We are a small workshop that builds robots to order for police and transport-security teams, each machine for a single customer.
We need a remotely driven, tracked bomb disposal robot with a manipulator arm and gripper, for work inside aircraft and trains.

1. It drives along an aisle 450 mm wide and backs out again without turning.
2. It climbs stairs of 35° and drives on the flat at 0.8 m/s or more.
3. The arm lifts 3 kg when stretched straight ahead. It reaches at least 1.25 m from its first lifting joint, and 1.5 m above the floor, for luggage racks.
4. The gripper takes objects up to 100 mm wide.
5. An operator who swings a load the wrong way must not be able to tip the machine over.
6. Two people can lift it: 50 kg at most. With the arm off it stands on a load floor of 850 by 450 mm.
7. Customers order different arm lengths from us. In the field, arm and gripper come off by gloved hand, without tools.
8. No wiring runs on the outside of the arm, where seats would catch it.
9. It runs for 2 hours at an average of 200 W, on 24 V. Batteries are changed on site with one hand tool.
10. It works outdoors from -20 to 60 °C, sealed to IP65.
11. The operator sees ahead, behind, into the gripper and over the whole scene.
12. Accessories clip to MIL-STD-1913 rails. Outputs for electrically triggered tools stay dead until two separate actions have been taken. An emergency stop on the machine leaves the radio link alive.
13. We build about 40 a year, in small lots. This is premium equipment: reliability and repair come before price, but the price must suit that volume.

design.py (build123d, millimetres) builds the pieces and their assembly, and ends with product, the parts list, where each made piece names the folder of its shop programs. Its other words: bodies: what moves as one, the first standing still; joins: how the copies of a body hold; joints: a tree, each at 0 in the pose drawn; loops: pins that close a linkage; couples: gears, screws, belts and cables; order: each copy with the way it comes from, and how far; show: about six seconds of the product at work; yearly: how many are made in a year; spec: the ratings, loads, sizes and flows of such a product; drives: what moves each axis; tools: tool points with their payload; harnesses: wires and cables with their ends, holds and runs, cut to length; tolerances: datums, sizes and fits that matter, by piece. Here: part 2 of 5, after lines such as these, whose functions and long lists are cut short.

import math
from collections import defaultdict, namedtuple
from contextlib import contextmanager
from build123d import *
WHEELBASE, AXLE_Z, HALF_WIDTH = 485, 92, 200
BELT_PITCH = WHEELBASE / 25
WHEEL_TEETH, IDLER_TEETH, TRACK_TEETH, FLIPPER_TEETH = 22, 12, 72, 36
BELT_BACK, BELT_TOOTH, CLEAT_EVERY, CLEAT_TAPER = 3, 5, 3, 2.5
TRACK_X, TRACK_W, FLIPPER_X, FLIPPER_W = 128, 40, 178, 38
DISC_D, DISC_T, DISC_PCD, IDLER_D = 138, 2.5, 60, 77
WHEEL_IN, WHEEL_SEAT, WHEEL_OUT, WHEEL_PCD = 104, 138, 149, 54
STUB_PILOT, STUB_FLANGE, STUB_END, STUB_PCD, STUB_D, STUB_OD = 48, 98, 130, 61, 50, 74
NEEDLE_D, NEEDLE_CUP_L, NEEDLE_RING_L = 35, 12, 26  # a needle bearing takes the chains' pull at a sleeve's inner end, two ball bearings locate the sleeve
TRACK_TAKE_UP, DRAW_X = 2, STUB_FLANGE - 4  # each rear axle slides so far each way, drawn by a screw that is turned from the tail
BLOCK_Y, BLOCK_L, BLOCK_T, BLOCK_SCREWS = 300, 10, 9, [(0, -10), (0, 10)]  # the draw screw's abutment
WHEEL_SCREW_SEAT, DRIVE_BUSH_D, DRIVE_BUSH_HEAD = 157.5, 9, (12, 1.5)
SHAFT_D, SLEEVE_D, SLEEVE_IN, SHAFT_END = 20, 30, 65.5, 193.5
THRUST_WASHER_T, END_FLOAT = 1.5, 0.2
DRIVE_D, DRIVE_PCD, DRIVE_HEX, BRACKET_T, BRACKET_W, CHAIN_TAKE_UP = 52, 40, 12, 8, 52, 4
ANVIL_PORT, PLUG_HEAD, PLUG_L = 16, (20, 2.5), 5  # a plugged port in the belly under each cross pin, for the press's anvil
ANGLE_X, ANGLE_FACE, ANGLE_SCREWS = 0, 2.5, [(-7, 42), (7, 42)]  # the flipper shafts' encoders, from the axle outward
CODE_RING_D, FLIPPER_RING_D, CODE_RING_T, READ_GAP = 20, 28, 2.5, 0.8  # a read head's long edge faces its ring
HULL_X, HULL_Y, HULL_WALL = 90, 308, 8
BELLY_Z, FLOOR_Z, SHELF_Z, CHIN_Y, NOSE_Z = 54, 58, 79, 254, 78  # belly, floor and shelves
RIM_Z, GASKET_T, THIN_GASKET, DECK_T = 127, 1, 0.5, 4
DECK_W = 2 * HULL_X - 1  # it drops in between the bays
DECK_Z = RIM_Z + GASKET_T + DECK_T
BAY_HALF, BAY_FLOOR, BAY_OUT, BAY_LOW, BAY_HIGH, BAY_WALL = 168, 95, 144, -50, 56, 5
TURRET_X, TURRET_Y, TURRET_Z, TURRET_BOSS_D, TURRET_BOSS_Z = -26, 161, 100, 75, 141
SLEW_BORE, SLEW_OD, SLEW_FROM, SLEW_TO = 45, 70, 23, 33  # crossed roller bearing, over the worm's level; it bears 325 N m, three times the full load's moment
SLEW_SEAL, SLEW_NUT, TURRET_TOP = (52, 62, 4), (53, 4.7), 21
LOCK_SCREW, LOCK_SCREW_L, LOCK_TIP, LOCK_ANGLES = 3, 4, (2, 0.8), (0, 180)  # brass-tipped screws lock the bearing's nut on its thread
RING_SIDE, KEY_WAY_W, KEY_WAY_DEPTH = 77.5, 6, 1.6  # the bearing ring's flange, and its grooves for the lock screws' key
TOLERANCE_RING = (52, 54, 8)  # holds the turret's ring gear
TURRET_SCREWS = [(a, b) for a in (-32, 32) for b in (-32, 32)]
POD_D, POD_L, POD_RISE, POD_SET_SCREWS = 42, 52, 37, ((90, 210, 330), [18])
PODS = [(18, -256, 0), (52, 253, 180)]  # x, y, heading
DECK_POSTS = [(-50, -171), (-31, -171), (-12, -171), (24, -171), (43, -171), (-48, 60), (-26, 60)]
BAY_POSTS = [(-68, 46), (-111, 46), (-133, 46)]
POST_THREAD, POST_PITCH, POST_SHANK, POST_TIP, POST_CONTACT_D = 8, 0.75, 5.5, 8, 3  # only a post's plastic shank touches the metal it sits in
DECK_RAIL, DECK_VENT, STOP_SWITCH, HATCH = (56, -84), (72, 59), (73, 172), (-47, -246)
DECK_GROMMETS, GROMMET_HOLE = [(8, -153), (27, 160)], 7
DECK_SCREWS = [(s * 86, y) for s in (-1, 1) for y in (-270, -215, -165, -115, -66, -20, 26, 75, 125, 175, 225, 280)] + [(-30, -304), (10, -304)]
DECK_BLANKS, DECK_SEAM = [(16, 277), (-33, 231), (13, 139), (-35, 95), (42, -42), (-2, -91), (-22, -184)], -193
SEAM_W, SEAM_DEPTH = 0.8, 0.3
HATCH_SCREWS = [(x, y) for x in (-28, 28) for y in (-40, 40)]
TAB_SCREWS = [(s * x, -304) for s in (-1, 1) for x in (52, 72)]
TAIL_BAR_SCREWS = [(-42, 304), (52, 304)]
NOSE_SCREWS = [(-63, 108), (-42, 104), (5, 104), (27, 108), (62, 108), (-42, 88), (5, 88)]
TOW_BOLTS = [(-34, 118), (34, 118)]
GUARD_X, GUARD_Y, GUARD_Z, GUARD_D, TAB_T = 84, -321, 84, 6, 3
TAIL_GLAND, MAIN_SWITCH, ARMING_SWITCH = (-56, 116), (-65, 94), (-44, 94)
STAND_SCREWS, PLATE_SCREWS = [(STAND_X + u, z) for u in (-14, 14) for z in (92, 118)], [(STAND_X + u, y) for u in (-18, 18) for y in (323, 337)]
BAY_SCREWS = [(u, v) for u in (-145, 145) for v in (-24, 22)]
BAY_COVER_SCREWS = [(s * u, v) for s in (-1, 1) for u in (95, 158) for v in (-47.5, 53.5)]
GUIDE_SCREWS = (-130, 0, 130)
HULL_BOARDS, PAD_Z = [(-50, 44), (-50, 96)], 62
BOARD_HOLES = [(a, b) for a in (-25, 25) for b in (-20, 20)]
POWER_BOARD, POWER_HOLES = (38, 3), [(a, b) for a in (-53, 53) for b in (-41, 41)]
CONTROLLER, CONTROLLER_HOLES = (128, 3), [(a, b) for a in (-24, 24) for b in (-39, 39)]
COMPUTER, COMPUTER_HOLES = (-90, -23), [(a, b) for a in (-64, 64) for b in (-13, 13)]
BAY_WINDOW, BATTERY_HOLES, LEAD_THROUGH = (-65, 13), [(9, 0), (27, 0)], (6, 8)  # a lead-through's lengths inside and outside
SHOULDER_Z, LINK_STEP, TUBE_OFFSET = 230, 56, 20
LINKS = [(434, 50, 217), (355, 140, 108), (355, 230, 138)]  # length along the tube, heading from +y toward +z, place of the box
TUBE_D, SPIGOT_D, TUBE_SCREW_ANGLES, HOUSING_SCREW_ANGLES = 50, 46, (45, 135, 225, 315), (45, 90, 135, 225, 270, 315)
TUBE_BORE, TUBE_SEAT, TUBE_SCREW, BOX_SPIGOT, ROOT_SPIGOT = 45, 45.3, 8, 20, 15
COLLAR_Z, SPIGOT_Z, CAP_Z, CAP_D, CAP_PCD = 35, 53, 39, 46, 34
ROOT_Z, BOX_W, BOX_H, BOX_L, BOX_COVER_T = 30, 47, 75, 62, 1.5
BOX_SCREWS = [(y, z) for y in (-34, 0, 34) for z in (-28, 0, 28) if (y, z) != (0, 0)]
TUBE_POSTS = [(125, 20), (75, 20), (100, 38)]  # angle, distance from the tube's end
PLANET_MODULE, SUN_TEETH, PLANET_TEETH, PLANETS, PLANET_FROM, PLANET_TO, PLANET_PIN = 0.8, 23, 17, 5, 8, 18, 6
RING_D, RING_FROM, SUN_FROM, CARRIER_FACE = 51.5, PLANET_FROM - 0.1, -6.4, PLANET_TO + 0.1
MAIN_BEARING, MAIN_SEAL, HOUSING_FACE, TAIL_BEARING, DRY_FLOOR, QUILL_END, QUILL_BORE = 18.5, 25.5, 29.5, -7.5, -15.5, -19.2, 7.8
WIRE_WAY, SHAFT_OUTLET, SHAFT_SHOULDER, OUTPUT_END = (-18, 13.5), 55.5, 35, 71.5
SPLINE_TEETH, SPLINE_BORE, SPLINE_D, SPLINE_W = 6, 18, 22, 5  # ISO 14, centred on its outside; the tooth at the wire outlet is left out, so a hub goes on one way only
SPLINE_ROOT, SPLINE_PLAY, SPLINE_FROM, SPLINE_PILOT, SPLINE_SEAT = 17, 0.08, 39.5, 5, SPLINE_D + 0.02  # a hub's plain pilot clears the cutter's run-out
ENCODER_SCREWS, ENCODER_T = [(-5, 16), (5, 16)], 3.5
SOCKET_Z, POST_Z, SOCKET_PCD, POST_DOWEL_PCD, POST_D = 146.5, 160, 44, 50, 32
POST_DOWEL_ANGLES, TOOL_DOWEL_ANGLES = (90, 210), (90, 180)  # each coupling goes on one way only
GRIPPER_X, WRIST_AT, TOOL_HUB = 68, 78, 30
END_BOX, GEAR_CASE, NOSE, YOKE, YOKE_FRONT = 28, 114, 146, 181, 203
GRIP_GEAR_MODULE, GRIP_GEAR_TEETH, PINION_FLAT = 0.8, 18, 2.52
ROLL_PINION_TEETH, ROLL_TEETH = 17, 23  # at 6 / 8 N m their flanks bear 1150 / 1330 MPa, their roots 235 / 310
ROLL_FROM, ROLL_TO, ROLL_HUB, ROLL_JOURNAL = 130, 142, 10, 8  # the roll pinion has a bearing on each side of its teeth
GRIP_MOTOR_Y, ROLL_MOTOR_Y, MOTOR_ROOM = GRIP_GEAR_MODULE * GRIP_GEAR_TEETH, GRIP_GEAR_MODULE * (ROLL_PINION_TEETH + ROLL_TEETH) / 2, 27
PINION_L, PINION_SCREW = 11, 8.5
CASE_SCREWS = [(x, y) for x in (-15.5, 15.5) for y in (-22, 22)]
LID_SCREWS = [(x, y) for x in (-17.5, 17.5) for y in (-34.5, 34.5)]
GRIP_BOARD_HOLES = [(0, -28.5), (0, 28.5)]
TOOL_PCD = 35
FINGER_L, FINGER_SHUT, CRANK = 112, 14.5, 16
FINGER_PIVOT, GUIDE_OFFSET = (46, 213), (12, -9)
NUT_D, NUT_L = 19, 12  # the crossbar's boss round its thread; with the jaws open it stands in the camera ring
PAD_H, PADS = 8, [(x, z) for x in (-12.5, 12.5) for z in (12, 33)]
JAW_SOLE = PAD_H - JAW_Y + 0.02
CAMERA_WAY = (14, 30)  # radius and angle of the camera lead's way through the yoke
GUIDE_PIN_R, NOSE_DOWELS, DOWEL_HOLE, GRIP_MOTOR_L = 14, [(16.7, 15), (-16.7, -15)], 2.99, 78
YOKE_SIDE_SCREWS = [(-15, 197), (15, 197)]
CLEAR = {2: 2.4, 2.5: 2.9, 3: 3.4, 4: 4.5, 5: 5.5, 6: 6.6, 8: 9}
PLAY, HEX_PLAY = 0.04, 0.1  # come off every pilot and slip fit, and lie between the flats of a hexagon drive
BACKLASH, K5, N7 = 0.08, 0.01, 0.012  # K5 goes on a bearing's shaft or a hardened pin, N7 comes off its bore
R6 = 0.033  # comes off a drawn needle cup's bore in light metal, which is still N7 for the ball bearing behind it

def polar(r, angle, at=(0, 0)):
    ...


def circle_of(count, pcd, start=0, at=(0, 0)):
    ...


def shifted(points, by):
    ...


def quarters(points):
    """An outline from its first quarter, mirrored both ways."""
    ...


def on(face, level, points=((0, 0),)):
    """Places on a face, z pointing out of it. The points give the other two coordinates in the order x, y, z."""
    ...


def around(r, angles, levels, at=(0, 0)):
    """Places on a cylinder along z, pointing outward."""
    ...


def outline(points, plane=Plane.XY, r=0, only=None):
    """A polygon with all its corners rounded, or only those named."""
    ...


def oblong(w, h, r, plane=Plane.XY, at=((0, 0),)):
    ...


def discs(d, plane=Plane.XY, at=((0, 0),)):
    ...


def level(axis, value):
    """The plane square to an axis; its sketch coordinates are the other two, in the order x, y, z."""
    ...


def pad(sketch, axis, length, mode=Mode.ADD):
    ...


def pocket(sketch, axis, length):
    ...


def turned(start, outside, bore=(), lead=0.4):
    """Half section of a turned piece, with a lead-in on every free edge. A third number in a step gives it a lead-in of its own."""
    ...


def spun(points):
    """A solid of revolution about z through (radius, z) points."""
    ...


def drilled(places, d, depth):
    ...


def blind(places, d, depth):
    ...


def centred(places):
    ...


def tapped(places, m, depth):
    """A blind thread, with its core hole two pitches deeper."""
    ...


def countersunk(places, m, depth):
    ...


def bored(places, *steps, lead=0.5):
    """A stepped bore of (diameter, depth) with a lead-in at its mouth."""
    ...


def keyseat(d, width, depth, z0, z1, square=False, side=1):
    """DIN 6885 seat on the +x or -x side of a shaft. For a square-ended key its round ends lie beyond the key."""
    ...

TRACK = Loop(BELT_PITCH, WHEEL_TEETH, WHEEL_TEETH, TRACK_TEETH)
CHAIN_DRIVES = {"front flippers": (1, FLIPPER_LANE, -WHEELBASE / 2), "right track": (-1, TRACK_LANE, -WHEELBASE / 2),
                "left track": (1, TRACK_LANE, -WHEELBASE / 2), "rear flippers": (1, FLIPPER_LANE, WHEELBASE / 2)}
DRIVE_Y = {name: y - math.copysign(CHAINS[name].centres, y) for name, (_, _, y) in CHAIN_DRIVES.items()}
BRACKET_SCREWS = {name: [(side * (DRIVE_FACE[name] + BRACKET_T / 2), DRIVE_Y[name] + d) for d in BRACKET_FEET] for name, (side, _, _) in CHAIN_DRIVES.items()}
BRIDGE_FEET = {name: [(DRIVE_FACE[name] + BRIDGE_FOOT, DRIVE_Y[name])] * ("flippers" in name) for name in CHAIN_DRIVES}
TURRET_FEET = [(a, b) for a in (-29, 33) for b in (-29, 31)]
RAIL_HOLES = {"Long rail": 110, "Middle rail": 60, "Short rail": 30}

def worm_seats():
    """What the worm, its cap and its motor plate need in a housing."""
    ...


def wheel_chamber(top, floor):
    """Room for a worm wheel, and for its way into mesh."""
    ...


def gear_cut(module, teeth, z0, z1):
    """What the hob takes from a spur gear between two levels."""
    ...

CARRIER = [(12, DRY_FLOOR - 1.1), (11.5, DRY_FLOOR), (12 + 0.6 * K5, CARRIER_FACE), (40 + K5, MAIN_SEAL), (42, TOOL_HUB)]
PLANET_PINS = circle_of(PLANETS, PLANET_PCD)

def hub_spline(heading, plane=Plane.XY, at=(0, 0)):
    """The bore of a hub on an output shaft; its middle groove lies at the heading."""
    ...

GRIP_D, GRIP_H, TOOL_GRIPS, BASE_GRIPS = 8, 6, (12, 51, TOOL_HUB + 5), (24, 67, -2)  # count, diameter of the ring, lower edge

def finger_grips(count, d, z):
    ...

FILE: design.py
def make_encoder_head():
    with BuildPart() as p:
        pad(oblong(15, 7, 2, level("X", DRY_FLOOR), [(0, CODE_RING_D / 2 + READ_GAP + 3.5)]), "X", -ENCODER_T)
        drilled(on("+X", DRY_FLOOR, ENCODER_SCREWS), 2.2, ENCODER_T)
    return p.part


# ================================================================ links
def tube(length, spigot, housing_end, posts=(), seam=0):
    """Bonded and screwed over a spigot at z = 0; its far end takes a joint housing or a link box."""
    outside = [(TUBE_D, length - seam - 1), (TUBE_D - 0.6, length - seam)] * bool(seam) + [(TUBE_D, length)]
    far, seat = (SPIGOT_D, 23) if housing_end else (TUBE_SEAT, BOX_SPIGOT + 0.5)
    with BuildPart() as p:
        revolve(turned(0, outside, [(TUBE_SEAT, spigot + 0.5), (TUBE_BORE, length - seat), (far, length)]), Axis.Z)
        screws = around(TUBE_D / 2, TUBE_SCREW_ANGLES, [TUBE_SCREW] if housing_end else [TUBE_SCREW, length - TUBE_SCREW])
        countersunk([at * Rot(0, 0, 45) for at in screws], 4, 4)
        if housing_end:
            drilled(around(TUBE_D / 2, HOUSING_SCREW_ANGLES, (length - 13, length - 5)), CLEAR[4], 4)
        for angle, z in posts:
            bored(around(TUBE_D / 2 + 1, [angle], [z]), (12, POST_SPOT + 1), (POST_THREAD, 5), lead=0)
    return p.part


POST_SPOT, MOTOR_TUBE_L = 0.6, LINKS[0][2] - BOX_L / 2 - COLLAR_Z


def make_motor_tube():
    return tube(MOTOR_TUBE_L, BOX_SPIGOT, True)


def make_elbow_tube():
    return tube(MOTOR_TUBE_L, BOX_SPIGOT, True, seam=24)


def make_long_tube():
    return tube(LINKS[1][0] - LINKS[1][2] - BOX_L / 2 - COLLAR_Z, BOX_SPIGOT, True)


def make_short_tube():
    return tube(LINKS[1][2] - BOX_L / 2 - ROOT_Z, ROOT_SPIGOT, False)


def make_terminal_tube():
    return tube(LINKS[2][2] - BOX_L / 2 - ROOT_Z, ROOT_SPIGOT, False, TUBE_POSTS)


ROOT_D, ROOT_CROWN = TUBE_D + 2, 17
HUB_SEAT, SPLINE_SCREW = SHAFT_SHOULDER - LINK_STEP, -12  # a set screw on the middle tooth takes up the spline's play


def root_elbow_blank():
    with BuildPart() as p:
        revolve(turned(-ROOT_CROWN - 1, [(ROOT_D, ROOT_Z), (TUBE_SEAT - PLAY, ROOT_Z + ROOT_SPIGOT)], [(0, 0), (14, 20), (34, ROOT_Z + ROOT_SPIGOT)]), Axis.Z)
    return p.part


def bored_root_elbow():
    crown, flank, r = ROOT_CROWN, 20, ROOT_D / 2
    with BuildPart() as p:
        add(root_elbow_blank())
        with BuildSketch(Plane.YZ):
            with BuildLine():
                y, z = polar(crown, -flank)
                wide = y + (60 - z) * math.tan(math.radians(flank))
                ThreePointArc((-y, z), (0, -crown), (y, z))
                Polyline((y, z), (wide, 60), (-wide, 60), (-y, z))
            make_face()
        extrude(amount=30, both=True, mode=Mode.INTERSECT)
        pocket(oblong(60, 40, 0, level("X", HUB_SEAT), [(0, -2)]), "X", -10)
        bored(on("-X", HUB_SEAT), (SPLINE_SEAT, SPLINE_PILOT), (SPLINE_BORE, 40))
        drilled(on("+X", r), 26, r - 16)
        drilled(on("-Z", -crown, [(SPLINE_SCREW, 0)]), 4, crown)
        drilled(around(TUBE_SEAT / 2, TUBE_SCREW_ANGLES, [ROOT_Z + TUBE_SCREW]), 4, 7)
    return p.part


def make_root_elbow():
    with BuildPart() as p:
        add(bored_root_elbow())
        pocket(hub_spline(-90, level("X", HUB_SEAT)), "X", 40)
    return p.part


def make_link_box():
    with BuildPart() as p:
        pad(oblong(BOX_H, BOX_L, 2, level("X", -BOX_W / 2)), "X", BOX_W)
        for end in on("+Z", BOX_L / 2) + on("-Z", -BOX_L / 2):
            with Locations(end):
                r = (TUBE_SEAT - PLAY) / 2
                add(spun([(0, 0), (r, 0), (r, BOX_SPIGOT - 0.5), (r - 0.5, BOX_SPIGOT), (0, BOX_SPIGOT)]))
        drilled(on("+Z", BOX_L / 2 + BOX_SPIGOT), 34, BOX_L + 2 * BOX_SPIGOT)
        pocket(oblong(60, 50, 4.2, level("X", -14)), "X", 40)  # board room
        pocket(outline(quarters([(30, 16), (21, 16), (21, 25)]), level("X", -14), 3.5), "X", -10)
        tapped(on("+X", -14, BOARD_HOLES), 2.5, 5.5)
        for side in (-1, 1):
            with BuildSketch(level("Y", side * BOX_H / 2)) as recess:
                Rectangle(39, 50)
                with Locations((-19.5, 0), (19.5, 0)):
                    SlotOverall(11, 8, mode=Mode.SUBTRACT)
                fillet([v for v in recess.vertices() if abs(v.Y) > 20], 3)
            pocket(recess.sketch, "Y", -3 * side)
            pocket(discs(2.5, level("Y", side * BOX_H / 2), [(-16.5, 0), (16.5, 0)]), "Y", -1.2 * side)
            pocket(oblong(32, 8.5, 3, level("Z", side * BOX_L / 2), [(0, -30.3), (0, 30.3)]), "Z", -3 * side)
        tapped(on("+X", BOX_W / 2, BOX_SCREWS) + on("-X", -BOX_W / 2, BOX_SCREWS), 2.5, 4.2)
        drilled(around(TUBE_SEAT / 2, TUBE_SCREW_ANGLES, (-BOX_L / 2 - TUBE_SCREW, BOX_L / 2 + TUBE_SCREW)), 4, 7)
    return p.part


def make_rail_box():
    """The third link's box, which carries a rail."""
    with BuildPart() as p:
        add(make_link_box())
        drilled(on("+Y", BOX_H / 2, [(0, s * RAIL_HOLES["Short rail"] / 2) for s in (-1, 1)]), 4, 8)
    return p.part


def make_box_cover(thickness=BOX_COVER_T):
    with BuildPart() as p:
        pad(oblong(BOX_H, BOX_L, 2), "Z", thickness)
        drilled(on("-Z", 0, BOX_SCREWS), CLEAR[2.5], thickness)
    return p.part


def make_box_gasket():
    return make_box_cover(THIN_GASKET)


def bare_board(w, h, holes, d):
    with BuildPart() as p:
        pad(oblong(w, h, 3), "Z", 1.6)
        drilled(on("-Z", 0, holes), d, 2)
    return p.part


AXIS_BOARD, GRIPPER_BOARD, POWER_BOARD_SIZE, GRIPPER_BOARD_SLOT = (58, 48), (32, 64), (114, 90), (18, 8)


def make_axis_board():
    return bare_board(*AXIS_BOARD, BOARD_HOLES, 2.7)


def make_wrist_board():
    return make_axis_board()


def make_power_board():
    return bare_board(*POWER_BOARD_SIZE, POWER_HOLES, 3.2)


def make_gripper_board():
    with BuildPart() as p:
        add(bare_board(*GRIPPER_BOARD, GRIP_BOARD_HOLES, 2.7))
        pocket(oblong(*GRIPPER_BOARD_SLOT, 3), "Z", 2)
    return p.part


# ================================================================ turret
TURRET_HEAD = Rot(90, 0, 0)  # the encoder's head lies opposite the worm


def make_turret_housing():
    """In the frame of a worm joint whose axis is upright."""
    foot, edge = FLOOR_Z - TURRET_Z, 22.5
    with BuildPart() as p:
        pad(outline([(-CAP_Z, -CAP_Z), (-18, -CAP_Z), (-4, -SPIGOT_Z), (44, -SPIGOT_Z), (44, CAP_Z), (-CAP_Z, CAP_Z)], level("X", foot), 10.5, [(-18, -CAP_Z)]), "X", SLEW_FROM - foot)
        pocket(oblong(100, 2 * CAP_Z, 0, level("X", SLEW_FROM)) - discs(SLEW_OD - PLAY, level("X", SLEW_FROM)), "X", TURRET_TOP - SLEW_FROM)
        pocket(oblong(100, 44, 0, level("X", foot), [(0, 1)]), "X", DRY_FLOOR - foot)  # way for the arm's wires
        for w, h, at in ((100, 30, (0, -SPIGOT_Z)), (44, 100, (2, 0))):
            pocket(oblong(w, h, 0, level("X", foot), [at]), "X", -edge - foot)
        bored(on("+X", SLEW_FROM), (63.5, SLEW_FROM - MAIN_BEARING), lead=0)
        bored(on("+X", MAIN_BEARING), (TOLERANCE_RING[1], MAIN_BEARING - RING_FROM))
        wheel_chamber(RING_FROM, TAIL_BEARING + 1)
        bored(on("-X", DRY_FLOOR), (28 - N7, TAIL_BEARING - DRY_FLOOR), (26, 10), lead=0.3)
        tapped([TURRET_HEAD * at for at in on("-X", DRY_FLOOR, ENCODER_SCREWS)], 2, 5.2)
        tapped(on("+X", TURRET_TOP, TURRET_SCREWS), 5, 7.5)
        tapped(on("-X", foot, TURRET_FEET), 6, 12)
        worm_seats()
    return p.part


RING_FLANGE = (TURRET_TOP + 0.1, RIM_Z - 0.2 - TURRET_Z)  # it stops short of the housing, and so clamps the bearing


def make_bearing_ring():
    top, (low, high) = TURRET_BOSS_Z - TURRET_Z, RING_FLANGE
    with BuildPart() as p:
        pad(oblong(RING_SIDE, RING_SIDE, 4, level("Z", low)), "Z", high - low)
        pad(discs(TURRET_BOSS_D, level("Z", high)), "Z", top - high)
        chamfer(p.edges().sort_by(Axis.Z)[-1], 0.5)
        bored(on("-Z", low), (SLEW_OD - N7, SLEW_TO - low))
        bored(on("+Z", top), SLEW_SEAL[1:], (SLEW_SEAL[1] - 1, top - SLEW_TO))
        countersunk(on("+Z", high, TURRET_SCREWS), 5, high - low)
        pocket(oblong(2 * RING_SIDE, KEY_WAY_W, 0, level("Z", low)), "Z", KEY_WAY_DEPTH)  # the housing's pilot closes these grooves
    return p.part


SLEW_THREAD = (CARRIER_FACE, SLEW_FROM - 0.8)


def make_deck_socket():
    """The turret's output shaft and planet carrier; only its flange shows."""
    top = SOCKET_Z - TURRET_Z
    outside = [(SLEW_BORE - PLAY, SLEW_THREAD[1], 0.6), (SLEW_BORE - 1.5, SLEW_FROM + 0.2), (SLEW_BORE + K5, SLEW_TO, 0.3), (SLEW_SEAL[0], top - 5), (60, top), (30 - PLAY, top + 5)]
    with BuildPart() as p:
        revolve(turned(QUILL_END, CARRIER[:3] + outside, [(QUILL_BORE, 24, 0.9), (10, top - 5, 1), (16, top + 5)]), Axis.Z)
        blind(on("-Z", CARRIER_FACE, PLANET_PINS), PLANET_PIN - N7, 8.6)
        tapped(on("+Z", top, circle_of(6, SOCKET_PCD)), 5, 10.2)
    return p.part


LOCK_SCREWS = around((SLEW_BORE - PLAY) / 2 + LOCK_SCREW_L, LOCK_ANGLES, [SLEW_NUT[1] / 2])


def make_turret_nut():
    with BuildPart() as p:
        revolve(turned(0, [SLEW_NUT], [(SLEW_BORE, SLEW_NUT[1])], lead=0.3), Axis.Z)
        drilled(around(SLEW_NUT[0] / 2, (90, 270), [SLEW_NUT[1] / 2]), 2.6, 5)  # for a pin spanner
        drilled([at * Pos(0, 0, 1) for at in LOCK_SCREWS], LOCK_SCREW, LOCK_SCREW_L + 2)
    return p.part


POST_DOWELS = [polar(POST_DOWEL_PCD / 2, a) for a in POST_DOWEL_ANGLES]


def make_coupling_base():
    top = POST_Z - SOCKET_Z
    with BuildPart() as p:
        revolve(turned(0, [(65, 6), (60.4, 8), (62, top, 0.7)], [(30, top)]), Axis.Z)
        bored(on("+Z", top, circle_of(6, SOCKET_PCD)), (9.5, 6.5), (CLEAR[5], top), lead=0)
        blind(on("+Z", top, POST_DOWELS), 5, 8)
    return p.part

def make_coupling_ring():
    with BuildPart() as p:
        revolve(turned(-6.5, [(67, 8)], [(62, 0), (62.4, 5, 0), (56, 8)]), Axis.Z)
        finger_grips(*BASE_GRIPS)
    return p.part


POST_H = SHOULDER_Z - POST_Z
POST_FOOT = [(30 - PLAY, 0), (60.5, 5), (43, 14)]


def turret_post_blank():
    with BuildPart() as p:
        revolve(turned(-6, POST_FOOT + [(POST_D - 1, POST_H - POST_D / 2 - 0.5), (60.5, POST_H + POST_D / 2 + 0.5, 0)], [(16, POST_H), (0, POST_H + POST_D / 2 + 0.5)]), Axis.Z)
    return p.part


def bored_turret_post():
    with BuildPart() as p:
        revolve(turned(-6, POST_FOOT + [(POST_D - 1, POST_H)]), Axis.Z)
        pad(discs(POST_D, level("X", HUB_SEAT), [(0, POST_H)]), "X", 45)
        bored(on("-X", HUB_SEAT, [(0, POST_H)]), (SPLINE_SEAT, SPLINE_PILOT), (SPLINE_BORE, 45))
        drilled(on("+Z", POST_H + POST_D / 2, [(SPLINE_SCREW, 0)]), 4, POST_D / 2)
        bored(on("-Z", -6), (16, POST_H + 6), lead=0.4)
        drilled(on("-Z", 0, POST_DOWELS), 5.1, 5)
    return p.part


def make_turret_post():
    with BuildPart() as p:
        add(bored_turret_post())
        pocket(hub_spline(90, level("X", HUB_SEAT), (0, POST_H)), "X", 45)
    return p.part


def make_post_cap():
    with BuildPart() as p:
        revolve(turned(-7, [(SPLINE_BORE - PLAY, 0), (34, 23, 1)], [(CLEAR[8], 12), (22, 23)]), Axis.Z)
    return p.part


# ================================================================ gripper
# The tool axis is z, the fingers open along y.
GRIP_MOTORS = [(0, GRIP_MOTOR_Y), (0, -ROLL_MOTOR_Y)]
GRIP_MOTOR_SCREWS = [polar(10.75, a) for a in (0, 90, 180)]
YOKE_ANGLES = (64, 116, 244, 296)
YOKE_SCREWS, GUIDE_PINS = [polar(13, a) for a in YOKE_ANGLES], circle_of(2, 2 * GUIDE_PIN_R, 90)
CAMERA_SCREWS, CAMERA_SET_SCREWS = [(-13.3, 0), (13.3, 0)], ((60, 180, 300), [46])
GRIP_RAIL_AT = 76


def case_section(z):
    return outline([(20, 22), (11, 31), (-11, 31), (-20, 22), (-20, -22), (-11, -31), (11, -31), (20, -22)], level("Z", z), 6)


def motor_room(z):
    return oblong(MOTOR_ROOM, MOTOR_ROOM + GRIP_MOTOR_Y + ROLL_MOTOR_Y, MOTOR_ROOM, level("Z", z), [(0, (GRIP_MOTOR_Y - ROLL_MOTOR_Y) / 2)])


def make_end_box():
    with BuildPart() as p:
        pad(oblong(42, 76, 4, level("Z", 2)), "Z", END_BOX - 2)
        room = [(18.6, 29), (14, 33.5)]
        pocket(outline(quarters(room), level("Z", 2), 3.2), "Z", 17)
        pocket(outline(quarters(room + [(3.5, 33.5), (3.5, 25)]), level("Z", 19), 3.2), "Z", 5)  # leaves the board's seats
        pocket(oblong(26, 42, 8, level("Z", 20)), "Z", 8)
        drilled(on("-Z", 19, GRIP_BOARD_HOLES), 2.5, 9)
        drilled(on("+Z", END_BOX, CASE_SCREWS), CLEAR[3], 4)
        tapped(on("-Z", 2, LID_SCREWS), 2.5, 5)
        for side in (-1, 1):
            pocket(oblong(27, 18, 3, level("X", side * 21), [(-18, 15), (18, 15)]), "X", -1.3 * side)
            pocket(oblong(26, 14, 3, level("Y", side * 38), [(0, 14)]), "Y", -2 * side)
    return p.part


def make_end_lid(thickness=2):
    with BuildPart() as p:
        pad(oblong(42, 76, 4), "Z", thickness)
        drilled(on("-Z", 0, LID_SCREWS), CLEAR[2.5], thickness)
    return p.part


def make_lid_gasket():
    return make_end_lid(THIN_GASKET)


def make_gripper_body():
    with BuildPart() as p:
        pad(case_section(END_BOX), "Z", GEAR_CASE - END_BOX)
        pocket(motor_room(END_BOX), "Z", 100)
        tapped(on("-Z", END_BOX, CASE_SCREWS) + on("+Z", GEAR_CASE, CASE_SCREWS), 3, 8)
        pocket(oblong(34, 26, 3, level("X", -20), [(0, GEAR_CASE)]), "X", 2)
        bored(on("-X", -20, [(0, WRIST_AT)]), (14, 8))
        drilled(on("-X", -20, circle_of(4, TOOL_PCD, 45, (0, WRIST_AT))), 3, 7)
        drilled(on("-X", -20, [(0, 42)]), 12, 7)
        drilled(on("+X", 20, [(0, GRIP_RAIL_AT + s * RAIL_HOLES["Middle rail"] / 2) for s in (-1, 1)]), 4, 7)
    return p.part


def make_gear_case():
    floor, (grip, roll) = GEAR_CASE + 4, GRIP_MOTORS
    grip_screws, roll_screws = shifted(GRIP_MOTOR_SCREWS, grip), shifted([(x, -y) for x, y in GRIP_MOTOR_SCREWS], roll)
    with BuildPart() as p:
        pad(case_section(GEAR_CASE), "Z", NOSE - GEAR_CASE)
        pocket(motor_room(ROLL_TO), "Z", NOSE - ROLL_TO)
        for at, d, z in ((grip, MOTOR_ROOM, floor), ((0, 0), 17, floor), ((0, 0), 22, ROLL_FROM - 0.5), (roll, 18, ROLL_FROM - 0.5)):  # gear rooms
            drilled(on("+Z", NOSE, [at]), d, NOSE - z)
        drilled(on("+Z", NOSE, roll_screws), 5, NOSE - floor)
        bored(on("+Z", ROLL_FROM - 0.5, [roll]), (ROLL_HUB + 2, 9.5), (ROLL_HUB + 1, 14), lead=0)
        drilled(on("+Z", NOSE, [(12.5, 0)]), 9, 32)
        drilled(on("+Z", NOSE, CASE_SCREWS), CLEAR[3], 32)
        blind(on("+Z", NOSE, NOSE_DOWELS), DOWEL_HOLE, 4.2)
        bored(on("-Z", GEAR_CASE, [grip]), (17, 4), lead=0.3)
        bored(on("-Z", GEAR_CASE, [roll]), (17, 2.2), lead=0.3)
        drilled(on("-Z", GEAR_CASE, grip_screws + roll_screws), 2.7, 4)
        drilled(on("-Z", GEAR_CASE), 5.5, 4)
        pocket(oblong(34, 52, 3, level("X", -20), [(0, GEAR_CASE)]), "X", 2)
    return p.part


def make_pinion_bridge():
    """Outer bearing of the roll pinion, on whose axis its origin lies."""
    with BuildPart() as p:
        pad(oblong(MOTOR_ROOM - PLAY, 2 * MOTOR_ROOM - PLAY, MOTOR_ROOM, at=[(0, MOTOR_ROOM / 2)]) & oblong(40, 40, 0, at=[(0, -12)]), "Z", NOSE - ROLL_TO - 0.1)
        drilled(on("-Z", 0, [(0, ROLL_MOTOR_Y)]), SHAFT_D + 0.6, NOSE - ROLL_TO)
        bored(on("-Z", 0), (ROLL_JOURNAL, NOSE - ROLL_TO), lead=0.3)
    return p.part


def nose_blank():
    with BuildPart() as p:
        revolve(turned(NOSE, [(62, NOSE + 6), (46, YOKE - 1)], [(38, 157.5), (32 - N7, 166), (28, 168), (32 - N7, 176), (42, YOKE - 1)]), Axis.Z)
    return p.part


def make_gripper_nose():
    with BuildPart() as p:
        add(nose_blank())
        pocket(oblong(20, 70, 0, level("Z", NOSE), [(-34, 0), (34, 0)]), "Z", 6)
        drilled(on("-Z", NOSE, CASE_SCREWS), CLEAR[3], 6)
        blind(on("-Z", NOSE, NOSE_DOWELS), 3.02, 4)
    return p.part


GRIP_GEAR_D, SPINDLE_NECK = GRIP_GEAR_MODULE * (GRIP_GEAR_TEETH + 2), 150.5


def roll_spindle_blank(stock=0):
    with BuildPart() as p:
        revolve(turned(ROLL_FROM, [(GRIP_GEAR_MODULE * (ROLL_TEETH + 2) - PLAY, ROLL_TO - END_FLOAT, 0), (16, SPINDLE_NECK), (SHAFT_D + K5 + stock, 157.7), (19, 159), (SHAFT_D + K5 + stock, 175), (22.4, 176.2), (35, YOKE)],
                       [(8.5, 169.3), (10, YOKE - 3), (12, YOKE)]), Axis.Z)
    return p.part


def make_roll_spindle():
    with BuildPart() as p:
        add(roll_spindle_blank())
        add(gear_cut(GRIP_GEAR_MODULE, ROLL_TEETH, ROLL_FROM, ROLL_TO - END_FLOAT), mode=Mode.SUBTRACT)
        pocket(oblong(4, 28, 4, level("X", 6.5), [(0, 162)]), "X", 6)  # way for the camera lead, inside the seal
        pocket(oblong(9, 4, 4, level("Z", YOKE), [(11.7, 0)]), "Z", -9)
        drilled(on("+Z", YOKE, [polar(13, a - CAMERA_WAY[1]) for a in YOKE_ANGLES]), 3, 4.8)
        drilled(on("+Z", YOKE, circle_of(2, 2 * GUIDE_PIN_R, 90 - CAMERA_WAY[1])), 4.02, 4.8)
    return p.part


def lead_screw_blank(stock=0):
    with BuildPart() as p:
        revolve(turned(115, [(4 - PLAY + stock, 119), (GRIP_GEAR_D - 0.02, 125, 0), (8 - PLAY + stock, 181.5), (6.2, 184), (8 - PLAY, 202.5, 0.3)]), Axis.Z)
    return p.part


def make_lead_screw():
    with BuildPart() as p:
        add(lead_screw_blank())
        add(gear_cut(GRIP_GEAR_MODULE, GRIP_GEAR_TEETH, 119, 125), mode=Mode.SUBTRACT)
        centred(on("+Z", 202.5))
    return p.part


def pinion_blank():
    with BuildPart() as p:
        revolve(turned(0, [(GRIP_GEAR_D - 0.02, 6, 0), (12, PINION_L)], [(4.8, PINION_L, 0)]), Axis.Z)
    return p.part


def flatted_bore(z):
    """The motor shaft's flat carries the torque."""
    with BuildSketch(level("Z", z)) as s:
        Circle(3)
        with Locations((PINION_FLAT, 0)):
            Rectangle(2, 6, align=(Align.MIN, Align.CENTER), mode=Mode.SUBTRACT)
    return s.sketch


def make_gripper_pinion():
    with BuildPart() as p:
        add(pinion_blank())
        add(gear_cut(GRIP_GEAR_MODULE, GRIP_GEAR_TEETH, 0, 6), mode=Mode.SUBTRACT)
        pocket(flatted_bore(0), "Z", PINION_L)
        drilled(on("+X", 6, [(0, PINION_SCREW)]), 3, 6)
    return p.part


ROLL_PINION, ROLL_PINION_FACE = (GEAR_CASE + 5, NOSE - END_FLOAT), (ROLL_FROM + END_FLOAT, ROLL_TO - END_FLOAT)


def roll_pinion_blank(stock=0):
    (start, end), (low, high) = ROLL_PINION, ROLL_PINION_FACE
    with BuildPart() as p:  # it floats on the gearhead's shaft, which gives it torque only
        revolve(turned(start, [(ROLL_HUB - PLAY + stock, low), (GRIP_GEAR_MODULE * (ROLL_PINION_TEETH + 2) - 0.02, high, 0), (ROLL_JOURNAL - PLAY + stock, end)], [(4.8, end, 0)], lead=0.3), Axis.Z)
    return p.part


def make_roll_pinion():
    start, end = ROLL_PINION
    with BuildPart() as p:
        add(roll_pinion_blank())
        add(gear_cut(GRIP_GEAR_MODULE, ROLL_PINION_TEETH, *ROLL_PINION_FACE), mode=Mode.SUBTRACT)
        pocket(flatted_bore(start), "Z", end - start)
    return p.part


def make_yoke():
    half = [(19, YOKE), (67.5, 197), (67.5, 208), (49, 220), (42, 218), (21, YOKE_FRONT)]
    pivots = [(s * y, z) for s in (-1, 1) for y, z in [FINGER_PIVOT] + shifted([FINGER_PIVOT], GUIDE_OFFSET)]
    with BuildPart() as p:
        pad(outline(half + [(-y, z) for y, z in half[::-1]], level("X", -16.5), 3.5), "X", 33)
        pocket(oblong(20.4, 140, 0, level("Z", YOKE + 3.5)), "Z", 50)
        pocket(oblong(20.4, 60, 5.5, level("Z", YOKE), [(0, -50), (0, 50)]), "Z", 4)
        drilled(on("+X", 16.5, pivots), 4, 33)
        drilled(on("-Z", YOKE), 9, 4)
        countersunk(on("+Z", YOKE + 3.5, YOKE_SCREWS), 3, 3.5)
        drilled(on("-Z", YOKE, GUIDE_PINS), 4, 4)
        drilled(on("+X", 16.5, YOKE_SIDE_SCREWS), 3, 33)
        tapped(on("+Z", YOKE_FRONT, CAMERA_SCREWS), 2.5, 7)
        drilled(on("-Z", YOKE, [polar(CAMERA_WAY[0] + 1, CAMERA_WAY[1])]), 3.5, 22)
    return p.part


CRANK_PIN = polar(CRANK, 180 + FINGER_SHUT, FINGER_PIVOT)


def make_crossbar():
    y, z = CRANK_PIN
    half = [(27, YOKE + 4), (y + 5.5, z - 14), (y + 5.5, z + 4.5), (y - 6, z + 4.5), (y - 7, YOKE + 13)]
    with BuildPart() as p:
        pad(outline(half + [(-a, b) for a, b in half[::-1]], level("X", -10), 3.5), "X", 20)
        pocket(oblong(10, 90, 0, level("Z", z - 12), [(-10, 0), (10, 0)]), "Z", 20)
        pocket(oblong(5.6, 4.1, 3, level("X", -6), [(0.2 - y, z), (y - 0.2, z)]), "X", 12)
        pad(discs(NUT_D, level("Z", YOKE + 4)), "Z", NUT_L)
        drilled(on("-Z", YOKE + 4), 8, NUT_L)
        drilled(on("-Z", YOKE + 4, GUIDE_PINS), 4.03, 9)  # slides on two pins, which keep the jaws centred
    return p.part


def make_finger():
    with BuildPart() as p:
        with BuildSketch(Plane.YZ) as side:
            SlotCenterPoint((0, FINGER_L / 2), (0, 0), 9)
            SlotCenterPoint((-CRANK / 2, 0), (0, 0), 9)
            fillet(side.vertices().sort_by_distance((-4.5, 4.5, 0))[0], 5)
        extrude(amount=10, both=True)
        pocket(oblong(10.4, 30, 0, level("Y", -8)), "Y", -20)
        pocket(oblong(10.4, 44, 2.2, level("Y", -5), [(0, FINGER_L)]), "Y", 10)
        pocket(oblong(13, FINGER_L - 38, 3.5, level("Y", 4.5), [(0, FINGER_L / 2 - 8)]), "Y", -3)
        drilled(on("+X", 10, [(0, FINGER_L), (-CRANK, 0)]), 4, 20)
        drilled(on("+X", 10), 4.05, 20)
    return p.part


def make_guide_link():
    with BuildPart() as p:
        with BuildSketch(Plane.YZ) as side:
            Rectangle(5, FINGER_L, align=(Align.CENTER, Align.MIN))
            with Locations((0, 0), (0, FINGER_L)):
                Circle(4)
            fillet([v for v in side.vertices() if abs(abs(v.X) - 2.5) < 0.01], 4)
        extrude(amount=10, both=True)
        pocket(oblong(10.4, 26, 2.2, level("Y", -5), [(0, FINGER_L)]), "Y", 10)
        pocket(oblong(13, FINGER_L - 26, 3.5, level("Y", 2.5), [(0, FINGER_L / 2 - 3)]), "Y", -1.5)
        drilled(on("+X", 10, [(0, FINGER_L)]), 4, 20)
        drilled(on("+X", 10), 4.05, 20)
    return p.part


def make_jaw():
    sole = JAW_SOLE
    with BuildPart() as p:
        pad(oblong(38, 34, 6.5, level("Y", sole), [(0, 22.5)]), "Y", 5)
        pad(outline([(sole, 22), (sole, 1), (9, -15), (17, -13), (17, -6), (sole + 5, 14), (sole + 5, 22)], level("X", -5)), "X", 10)
        drilled(on("+X", 5, [(0, 0), GUIDE_OFFSET]), 4.05, 10)
        drilled(on("-Y", sole, PADS), CLEAR[3], 5)
    return p.part


def make_jaw_pad():
    with BuildPart() as p:
        revolve(turned(0, [(12, PAD_H)], [(3, 4.5, 0), (0, PAD_H)]), Axis.Z)
    return p.part


def camera_seat_holes(depth):
    drilled(on("-Z", 0, CAMERA_SCREWS), CLEAR[2.5], depth)
    drilled(on("-Z", 0, [polar(*CAMERA_WAY)]), 3.8, depth)


def make_camera_ring():
    with BuildPart() as p:
        revolve(turned(0, [(39, 3)], [(NUT_D + 1, 3)]), Axis.Z)
        camera_seat_holes(3)
    return p.part


def make_camera_shell():
    with BuildPart() as p:
        revolve(turned(0, [(38, 56)], [(0, 3), (32, 56)]), Axis.Z)
        camera_seat_holes(3)
        drilled(around(19, *CAMERA_SET_SCREWS), 3, 5)
    return p.part


def make_camera_module():
    with BuildPart() as p:
        add(spun([(0, -26), (15.95, -26), (15.95, 0), (14, 0), (12, -2), (7, -2), (7, -0.5), (5, -0.5), (4, -2), (0, -1.2)]))
    return p.part


def make_grip_motor():
    with BuildPart() as p:
        revolve(turned(-GRIP_MOTOR_L, [(26, 0), (17 - PLAY, 2)], [(0, -6), (6.2, 2)], lead=0.3), Axis.Z)
        drilled(on("+Z", 0, GRIP_MOTOR_SCREWS), 2.5, 5.5)
    return p.part


def make_grip_motor_shaft():
    with BuildPart() as p:
        revolve(turned(-5.9, [(6 - 0.02, 21)]), Axis.Z)
        pocket(oblong(8, 18, 0, level("X", 2.5), [(0, 13)]), "X", 1)
    return p.part


# ================================================================ hull and deck
RIM_SCREWS = DECK_SCREWS + TAB_SCREWS + TAIL_BAR_SCREWS


def wall(side, points):
    """Places on the hull's outer side wall, from points in that side's bay."""
    return on("+X" if side > 0 else "-X", side * HULL_X, [(side * u, AXLE_Z + v) for u, v in points])


def hull_blank():
    """The tub with its square ends."""
    inside = 2 * (HULL_X - HULL_WALL)
    with BuildPart() as p:
        pad(oblong(2 * HULL_X, 2 * HULL_Y, 4, level("Z", BELLY_Z)), "Z", RIM_Z - BELLY_Z)
        for reach, z in ((HULL_Y - HULL_WALL, SHELF_Z), (274, 66), (264, PAD_Z)):  # the floor steps up over the chins
            pocket(oblong(inside, 2 * reach, 8.5, level("Z", z)), "Z", RIM_Z - z)
        bosses = [at for centre in HULL_BOARDS for at in shifted(BOARD_HOLES, centre)]
        x = inside / 2
        pocket(outline([(x, -256), (x, 256), (-x, 256), (-x, 133), (-72, 123), (-72, 17), (-x, 7), (-x, -256)], level("Z", FLOOR_Z), 8.5), "Z", 5)
        for w, h, at in ((6, 104, (-25, 70)), (38, 240, (46, -96)), (17, 66, (-56.5, DRIVE_Y["right track"]))):  # pads for boards and brackets
            pad(oblong(w, h, 3, level("Z", FLOOR_Z), [at]), "Z", PAD_Z - FLOOR_Z)
        tapped(on("+Z", PAD_Z, bosses), 2.5, 5.5)
        tapped(on("+Z", RIM_Z, RIM_SCREWS), 3, 8)
        tapped(on("+Z", SHELF_Z, [(ANGLE_X + u, end * (WHEELBASE / 2 + v)) for end in (-1, 1) for u, v in ANGLE_SCREWS]), 3, 7)
        for name, (_, _, axle) in CHAIN_DRIVES.items():  # each motor slides away from its axle to tension its chain
            slots = shifted(BRACKET_SCREWS[name] + BRIDGE_FEET[name], (0, -math.copysign(CHAIN_TAKE_UP / 4, axle)))
            travel = CHAIN_TAKE_UP + 2 * TRACK_TAKE_UP * (axle > 0)  # the rear one follows its axle too
            pocket(oblong(CLEAR[5], CLEAR[5] + travel, CLEAR[5], level("Z", BELLY_Z), slots), "Z", PAD_Z - BELLY_Z)
        drilled(on("-Z", BELLY_Z, shifted(TURRET_FEET, (TURRET_X, TURRET_Y))), CLEAR[6], 4)
        for side in (-1, 1):
            axles = [(-side * WHEELBASE / 2, 0), (side * WHEELBASE / 2, 0)]
            bored(wall(side, axles[:1]), (STUB_PILOT, HULL_WALL + 9))
            pocket(oblong(STUB_PILOT + 2 * TRACK_TAKE_UP, STUB_PILOT, STUB_PILOT, level("X", side * HULL_X), [(WHEELBASE / 2, AXLE_Z)]), "X", -(HULL_WALL + 9) * side)
            drilled(wall(side, [at for axle in axles for at in circle_of(4, STUB_PCD, 45, axle)]), 4, HULL_WALL + 2)
            drilled(wall(side, BAY_SCREWS), 5, HULL_WALL)
            tapped(wall(side, shifted(BLOCK_SCREWS, (side * BLOCK_Y, 0))), 4, 8.1)
            pocket(oblong(268, 54, 8.5, level("X", side * HULL_X), [(0, 89)]), "X", -4.5 * side)
        pocket(oblong(90, 20, 8.5, level("X", -HULL_X), [(-BAY_WINDOW[0], AXLE_Z + BAY_WINDOW[1])]), "X", HULL_WALL)
        pocket(oblong(34, 18, 18, level("X", HULL_X), [(sum(u for u, _ in BATTERY_HOLES) / 2, AXLE_Z)]), "X", -HULL_WALL)
        drilled(on("-Y", -HULL_Y, NOSE_SCREWS), 4, HULL_WALL)
        drilled(on("-Y", -HULL_Y, TOW_BOLTS), 6, HULL_WALL)
        drilled(on("+Y", HULL_Y, [TAIL_GLAND]), 12, HULL_WALL)
        drilled(on("+Y", HULL_Y, [MAIN_SWITCH, ARMING_SWITCH]), 16, HULL_WALL)
        drilled(on("+Y", HULL_Y, STAND_SCREWS), 5, HULL_WALL)
    return p.part


def make_hull():
    with BuildPart() as p:
        add(hull_blank())
        for end in (-1, 1):
            pocket(outline([(end * CHIN_Y, BELLY_Z), (end * HULL_Y, BELLY_Z), (end * HULL_Y, NOSE_Z)], level("X", -HULL_X)), "X", 2 * HULL_X)
        drilled(on("-Z", BELLY_Z, ANVIL_PORTS), ANVIL_PORT, FLOOR_Z - BELLY_Z)
    return p.part


def make_deck_gasket():
    with BuildPart() as p:
        pad(oblong(DECK_W, 2 * HULL_Y, 4), "Z", GASKET_T)
        pocket(oblong(2 * (HULL_X - HULL_WALL), 2 * (HULL_Y - HULL_WALL), 8.5), "Z", GASKET_T)
        drilled(on("-Z", 0, RIM_SCREWS), CLEAR[3], GASKET_T)
    return p.part


FOOT_SCREWS, FOOT_EYE = [(-25.5, 0), (25.5, 0)], -24
DECK_THREADS = {3: shifted(HATCH_SCREWS, HATCH), POST_THREAD: DECK_POSTS, 12: [DECK_VENT], 16: [STOP_SWITCH],
                4: DECK_BLANKS + [at for pod in PODS for at in shifted(FOOT_SCREWS, pod)] + [(DECK_RAIL[0], DECK_RAIL[1] + s * RAIL_HOLES["Long rail"] / 2) for s in (-1, 1)]}


def make_deck():
    with BuildPart() as p:
        pad(oblong(DECK_W, 2 * HULL_Y, 4), "Z", DECK_T)
        pocket(oblong(46, 70, 8, at=[HATCH]), "Z", DECK_T)
        pocket(oblong(DECK_W, SEAM_W, 0, level("Z", DECK_T), [(0, DECK_SEAM)]), "Z", -SEAM_DEPTH)
        drilled(on("-Z", 0, RIM_SCREWS), CLEAR[3], DECK_T)
        drilled(on("-Z", 0, [(TURRET_X, TURRET_Y)]), TURRET_BOSS_D + 0.8, DECK_T)
        drilled(on("-Z", 0, DECK_GROMMETS), GROMMET_HOLE, DECK_T)
        for m, points in DECK_THREADS.items():
            drilled(on("-Z", 0, points), m, DECK_T)
    return p.part


def make_hatch(thickness=1.5):
    with BuildPart() as p:
        pad(oblong(68, 92, 5), "Z", thickness)
        drilled(on("-Z", 0, HATCH_SCREWS), CLEAR[3], thickness)
    return p.part


def make_hatch_gasket():
    return make_hatch(THIN_GASKET)


def make_tail_bar():
    (left, y), (right, _) = TAIL_BAR_SCREWS
    with BuildPart() as p:
        pad(oblong(right - left + 12, 11, 3, at=[((left + right) / 2, y - 1.7)]), "Z", 4)
        drilled(on("-Z", 0, TAIL_BAR_SCREWS), CLEAR[3], 4)
    return p.part


def make_nose_panel():
    """Its x and y are the hull's x and z."""
    middle = [(0, (NOSE_Z + DECK_Z) / 2)]
    with BuildPart() as p:
        pad(oblong(172, 52, 4, at=middle), "Z", -GUARD_Y - HULL_Y - GUARD_D / 2 - 0.3)  # its rim backs the guard
        pocket(oblong(164, 44, 5, level("Z", 2), middle), "Z", 10)
        drilled(on("-Z", 0, NOSE_SCREWS), CLEAR[4], 2)
        drilled(on("-Z", 0, TOW_BOLTS), CLEAR[6], 2)
    return p.part


def make_tow_bar():
    with BuildPart() as p:
        pad(oblong(80, 12, 6), "Z", 9)
        pocket(oblong(52, 14, 0), "Z", 5)
        drilled(on("-Z", 0, [(x, 0) for x, _ in TOW_BOLTS]), CLEAR[6], 9)
    return p.part


def make_guard_tab():
    """Its origin lies over the end of the guard."""
    with BuildPart() as p:
        pad(outline([(6, -6), (6, 22), (-42, 22), (-42, 13), (-4, -6)], r=3), "Z", TAB_T)
        drilled(on("-Z", 0, [(0, 0)] + shifted(TAB_SCREWS[2:], (-GUARD_X, -GUARD_Y))), CLEAR[3], TAB_T)
        with BuildSketch():
            SlotCenterPoint((-16, 7), (-9, 3.5), 4)
        extrude(amount=TAB_T, mode=Mode.SUBTRACT)
    return p.part


GUARD_BEND = 9


def make_nose_guard():
    drop = DECK_Z - GUARD_Z
    with BuildPart() as p:
        with BuildLine() as path:
            FilletPolyline((-GUARD_X, 0, 0), (-GUARD_X, 0, -drop), (GUARD_X, 0, -drop), (GUARD_X, 0, 0), radius=GUARD_BEND)
        sweep(discs(GUARD_D, at=[(-GUARD_X, 0)]), path.wire())
        tapped(on("+Z", 0, [(-GUARD_X, 0), (GUARD_X, 0)]), 3, 7)
    return p.part


def make_pod_shell():
    """The lens looks along +z; +y is up."""
    with BuildPart() as p:
        revolve(turned(-POD_L / 2, [(POD_D, POD_L / 2, 1.5)], [(12, 8 - POD_L / 2), (32, POD_L / 2)]), Axis.Z)
        drilled(around(POD_D / 2, *POD_SET_SCREWS) + on("-Y", -POD_D / 2), 4, 7)
    return p.part


def make_pod_foot():
    with BuildPart() as p:
        with BuildSketch() as sole:
            RectangleRounded(60, 24, 5)
            SlotCenterPoint((0, FOOT_EYE / 2), (0, FOOT_EYE), 24)
            fillet([sole.vertices().sort_by_distance((x, -12))[0] for x in (-12, 12)], 6.5)
        extrude(amount=4)
        drilled(on("-Z", 0, [(0, FOOT_EYE)]), 14, 4)
        pad(oblong(18, 20, 3), "Z", 20)
        pocket(discs(POD_D, level("Y", -15), [(0, POD_RISE)]), "Y", 30)
        bored(on("-Z", 0), (8, 10.5), (CLEAR[4], 20), lead=0)
        drilled(on("-Z", 0, FOOT_SCREWS), CLEAR[4], 4)
    return p.part


def make_stop_switch():
    with BuildPart() as p:
        revolve(turned(-22, [(14, -8), (16, 0), (20, 12), (14, 18), (26, 26, 2)]), Axis.Z)
    return p.part


def make_rotary_switch(grip):
    with BuildPart() as p:
        revolve(turned(-26, [(14, -10), (16, 0), (19, 3)]), Axis.Z)
        pad(oblong(grip, 15, 1, level("Z", 3)), "Z", 10)
    return p.part


def make_vent(d, height):
    with BuildPart() as p:
        revolve(turned(-5, [(12, 0), (d, height, 0.8)]), Axis.Z)
    return p.part


# ================================================================ side bays and running gear
# z is the distance out from the centre line, y the height over the axles.
BAY_MIDDLE, BAY_ROOM = [(0, (BAY_LOW + BAY_HIGH) / 2)], (2 * (BAY_HALF - BAY_WALL), BAY_HIGH - BAY_LOW - 2 * BAY_WALL, 6.5)


def bay_mouth(inset, z):
    w, h, r = BAY_ROOM
    return oblong(w - 2 * inset, h - 2 * inset, r - inset, level("Z", z), BAY_MIDDLE)


def bay():
    with BuildPart() as p:
        pad(oblong(2 * BAY_HALF, BAY_HIGH - BAY_LOW, 3, level("Z", HULL_X), BAY_MIDDLE), "Z", BAY_OUT - HULL_X)
        pad(oblong(400, 36, 18, level("Z", HULL_X), [(0, 46)]), "Z", BAY_FLOOR - HULL_X)  # fence beside the belt
        pocket(oblong(36, 4, 4, level("Z", HULL_X), [(u, BAY_HIGH + 3.5) for u in (-154, 154)]), "Z", BAY_FLOOR - HULL_X)
        pocket(bay_mouth(0, BAY_FLOOR), "Z", 60)
        countersunk(on("+Z", BAY_FLOOR, BAY_SCREWS), 5, 5)
        tapped(on("+Z", BAY_OUT, BAY_COVER_SCREWS), 2.5, 7)
        guides = [(u, TRACK_X) for u in GUIDE_SCREWS]
        drilled(on("+Y", BAY_HIGH, guides) + on("-Y", BAY_LOW, guides), 4, BAY_WALL)
    return p.part


def make_battery_bay():
    with BuildPart() as p:
        add(bay())
        pad(oblong(69.6, 18, 3, level("Z", BAY_FLOOR), [(0, -21)]), "Z", 4)  # parts the two packs
        pocket(oblong(90, 80, 10.5, level("Z", BAY_FLOOR), shifted([(-88, 0), (88, 0)], BAY_MIDDLE[0])), "Z", -3)  # lightening
        drilled(on("+Z", BAY_FLOOR, BATTERY_HOLES), 10, 5)
    return p.part

def make_control_bay():
    with BuildPart() as p:
        add(bay())
        chamfer(max(p.faces().sort_by(Axis.Z)[-1].inner_wires(), key=lambda w: w.length).edges(), 0.5)
        pocket(oblong(90, 20, 8.5, level("Z", HULL_X), [BAY_WINDOW]), "Z", 5)
        drilled(on("+Z", BAY_FLOOR, shifted(POWER_HOLES, POWER_BOARD) + shifted(CONTROLLER_HOLES, CONTROLLER) + shifted(COMPUTER_HOLES, COMPUTER)), 3, 5)
        drilled(on("-Z", HULL_X, BAY_POSTS), POST_THREAD, 5)
    return p.part


BAY_VENT, DOOR_FROM, DOOR_T, COVER_T, COVER_STEP, COVER_STEP_DEPTH = (18, 38), 85, 2, 2.5, 8, 0.5
COVER_RIM, COVER_GROOVE, GROOVE_W, GROOVE_DEPTH = 5.5, -2.9, 2.6, 1.55  # a 2 mm O-ring seals against the bay's walls


def make_bay_cover():
    with BuildPart() as p:
        pad(oblong(2 * BAY_HALF, BAY_HIGH - BAY_LOW, 3, at=BAY_MIDDLE), "Z", COVER_T)
        pad(bay_mouth(0.1, 0), "Z", COVER_GROOVE + GROOVE_W / 2)
        pad(bay_mouth(GROOVE_DEPTH, 0), "Z", -COVER_RIM)
        pad(bay_mouth(0.1, -COVER_RIM), "Z", COVER_RIM + COVER_GROOVE - GROOVE_W / 2)
        pocket(oblong(BAY_ROOM[0] - 8, BAY_ROOM[1] - 8, 6.5, at=BAY_MIDDLE), "Z", -COVER_RIM)
        pocket(oblong(400, 2 * COVER_STEP, 0, level("Z", COVER_T), [(0, BAY_LOW)]), "Z", -COVER_STEP_DEPTH)
        drilled(on("-Z", 0, BAY_COVER_SCREWS), CLEAR[2.5], COVER_T)
        drilled(on("-Z", 0, [BAY_VENT]), 12, COVER_T)
    return p.part


def make_bay_o_ring():
    path = bay_mouth(GROOVE_DEPTH - 1, COVER_GROOVE).wire()
    with BuildPart() as p:
        sweep(discs(2, Plane(path @ 0, z_dir=path % 0)), path)
    return p.part


def make_battery_door():
    """Its origin lies at the middle of the bay."""
    with BuildPart() as p:
        pad(oblong(BAY_HALF - DOOR_FROM, BAY_HIGH - BAY_LOW, 3, at=[((BAY_HALF + DOOR_FROM) / 2, 0)]), "Z", DOOR_T)
        pocket(oblong(56, 18, 3, at=[(DOOR_FROM + 36, -35)]), "Z", DOOR_T)
        drilled(on("-Z", 0, shifted(BAY_COVER_SCREWS[4:], (0, -(BAY_LOW + BAY_HIGH) / 2))), CLEAR[2.5], DOOR_T)
    return p.part


def make_battery():
    with BuildPart() as p:
        pad(oblong(127.6, 95, 7), "Z", BAY_OUT - BAY_FLOOR - 1)
        pad(oblong(60, 16, 2, at=[(24, 0)]), "Z", BAY_OUT - BAY_FLOOR - 0.3)  # pull strap, fast at the middle and folded flat
    return p.part


def make_battery_pad():
    with BuildPart() as p:
        pad(oblong(60, 25, 2), "Z", -1.5)
    return p.part


def electronics_case(w, h, high, holes):
    with BuildPart() as p:
        pad(oblong(w, h, 3), "Z", 4)
        pad(oblong(w - 18 * (w > h), h - 18 * (h > w), 3), "Z", high)
        drilled(on("-Z", 0, holes), CLEAR[3], 4)
    return p.part


def make_track_controller():
    return electronics_case(58, 86, 18, CONTROLLER_HOLES)


def make_radio_computer():
    return electronics_case(136, 38, 22, COMPUTER_HOLES)


BELT_INSIDE = TRACK.R - BELT_BACK / 2 - BELT_TOOTH - 0.3
LOWER_GUIDE_T, UPPER_GUIDE_T = round(BELT_INSIDE + BAY_LOW), round(BELT_INSIDE - BAY_HIGH)


def guide(thickness):
    with BuildPart() as p:
        pad(oblong(2 * BAY_HALF, 38, 0), "Z", thickness)
        chamfer(p.edges().filter_by(Axis.Y).group_by(Axis.Z)[-1], 3)
        countersunk(on("+Z", thickness, [(u, 0) for u in GUIDE_SCREWS]), 4, thickness)
    return p.part


def make_lower_guide():
    with BuildPart() as p:
        add(guide(LOWER_GUIDE_T))
        blind(on("-Y", -19, [(44 * k, 4) for k in range(-2, 3)]), 2.5, 3)
        pocket(oblong(112, 26, 6.5, at=[(u / 2, 0) for u in GUIDE_SCREWS if u]), "Z", 6)  # lightening
    return p.part


def make_upper_guide():
    return guide(UPPER_GUIDE_T)


def make_stub_axle():
    inner = HULL_X - HULL_WALL
    with BuildPart() as p:
        revolve(turned(inner, [(STUB_PILOT - PLAY, HULL_X), (STUB_OD, STUB_FLANGE), (STUB_D, STUB_END)], [(42 - R6, inner + NEEDLE_RING_L + 7), (38, STUB_END - 12), (42 - N7, STUB_END)]), Axis.Z)
        pocket(oblong(CLEAR[4], CLEAR[4] + 2 * TRACK_TAKE_UP, CLEAR[4], level("Z", HULL_X), circle_of(4, STUB_PCD, 45)), "Z", STUB_FLANGE - HULL_X)
        tapped(on("+Y", STUB_OD / 2, [(0, DRAW_X)]), 4, 12)
    return p.part


def make_tension_block():
    with BuildPart() as p:
        pad(oblong(BLOCK_L, 30, 2, level("Z", HULL_X)), "Z", BLOCK_T)
        drilled(on("-Z", HULL_X, BLOCK_SCREWS), CLEAR[4], BLOCK_T)
        drilled(on("+X", BLOCK_L / 2, [(0, DRAW_X)]), CLEAR[4], BLOCK_L)
    return p.part


def make_wheel_sleeve():
    with BuildPart() as p:
        revolve(turned(SLEEVE_IN, [(SLEEVE_D + K5, 80.4), (28.6, 82), (SLEEVE_D + K5, 125), (32, WHEEL_SEAT - 6), (64, WHEEL_SEAT), (38 - PLAY, 169)],
                       [(23, 84), (25, WHEEL_SEAT - 4), (28, 157), (32 - N7, 169)]), Axis.Z)
        keyseat(SLEEVE_D, 5, 1.9, 67, 77, square=True)
        drilled(on("+Z", WHEEL_SEAT, circle_of(4, STUB_PCD, 45)), 8, 6)  # ways for the stub axle's screws
        drilled(on("+Z", WHEEL_SEAT, circle_of(4, WHEEL_PCD)), 5, 6)
    return p.part


def belt_tooth():
    """A belt tooth, from its place on the pitch line."""
    root, tip = -BELT_BACK / 2, -BELT_BACK / 2 - BELT_TOOTH
    return [(root + 1, -5), (root + 1, 5), (tip, 3), (tip, -3)]


def toothed_rim(teeth, z):
    r = teeth * BELT_PITCH / math.tau
    with BuildSketch() as gap:
        with BuildLine():
            a, bottom, b = [polar(4.3, angle, (1.2 - BELT_BACK / 2 - BELT_TOOTH, 0)) for angle in (110, 180, 250)]
            ThreePointArc(a, bottom, b)
            Polyline(a, polar(8, 20, a), polar(8, -20, b), b)
        make_face()
    with BuildSketch(level("Z", z)) as s:
        Circle(r - BELT_BACK / 2)
        with PolarLocations(r, teeth):
            add(gap.sketch, mode=Mode.SUBTRACT)
    return s.sketch


def make_main_wheel():
    with BuildPart() as p:
        pad(discs(DISC_D, level("Z", WHEEL_IN)), "Z", 3.5)
        pad(toothed_rim(WHEEL_TEETH, WHEEL_IN + 3.5), "Z", WHEEL_OUT - WHEEL_IN - 3.5)
        bored(on("-Z", WHEEL_IN), (72, WHEEL_SEAT - WHEEL_IN))
        bored(on("-Z", WHEEL_SEAT), (38, 12))
        with BuildSketch(level("Z", WHEEL_IN)):
            with PolarLocations(51, WHEEL_TEETH, 180 / WHEEL_TEETH):
                SlotOverall(17, 6)
        extrude(amount=16, mode=Mode.SUBTRACT)
        drilled(on("+Z", WHEEL_OUT, circle_of(16, 94)), 14, 24)  # lightening
        drilled(on("+Z", WHEEL_OUT, circle_of(4, WHEEL_PCD)), DRIVE_BUSH_D, 12)
        drilled(on("+Z", WHEEL_OUT, circle_of(4, STUB_PCD, 45)), 8, 12)  # lets a key reach the stub axle's screws
    return p.part


FLIPPER_IN = FLIPPER_X - FLIPPER_W / 2 - 0.5


def make_flipper_wheel():
    with BuildPart() as p:
        pad(discs(DISC_D, level("Z", WHEEL_OUT)), "Z", FLIPPER_IN - WHEEL_OUT)
        pad(toothed_rim(WHEEL_TEETH, FLIPPER_IN), "Z", 188 - FLIPPER_IN)
        bored(on("+Z", 188), (108, 188 - WHEEL_SCREW_SEAT))
        bored(on("-Z", WHEEL_OUT), (38, 12))
        bored(on("+Z", WHEEL_SCREW_SEAT, circle_of(4, WHEEL_PCD)), (DRIVE_BUSH_HEAD[0] + 0.5, DRIVE_BUSH_HEAD[1]), (DRIVE_BUSH_D, 12), lead=0)
        drilled(on("-Z", WHEEL_OUT, circle_of(4, STUB_PCD, 45)), 8, 12)
        drilled(on("-Z", WHEEL_OUT, circle_of(16, 92)), 14, 12)  # lightening, and drains the main wheel's holes
    return p.part
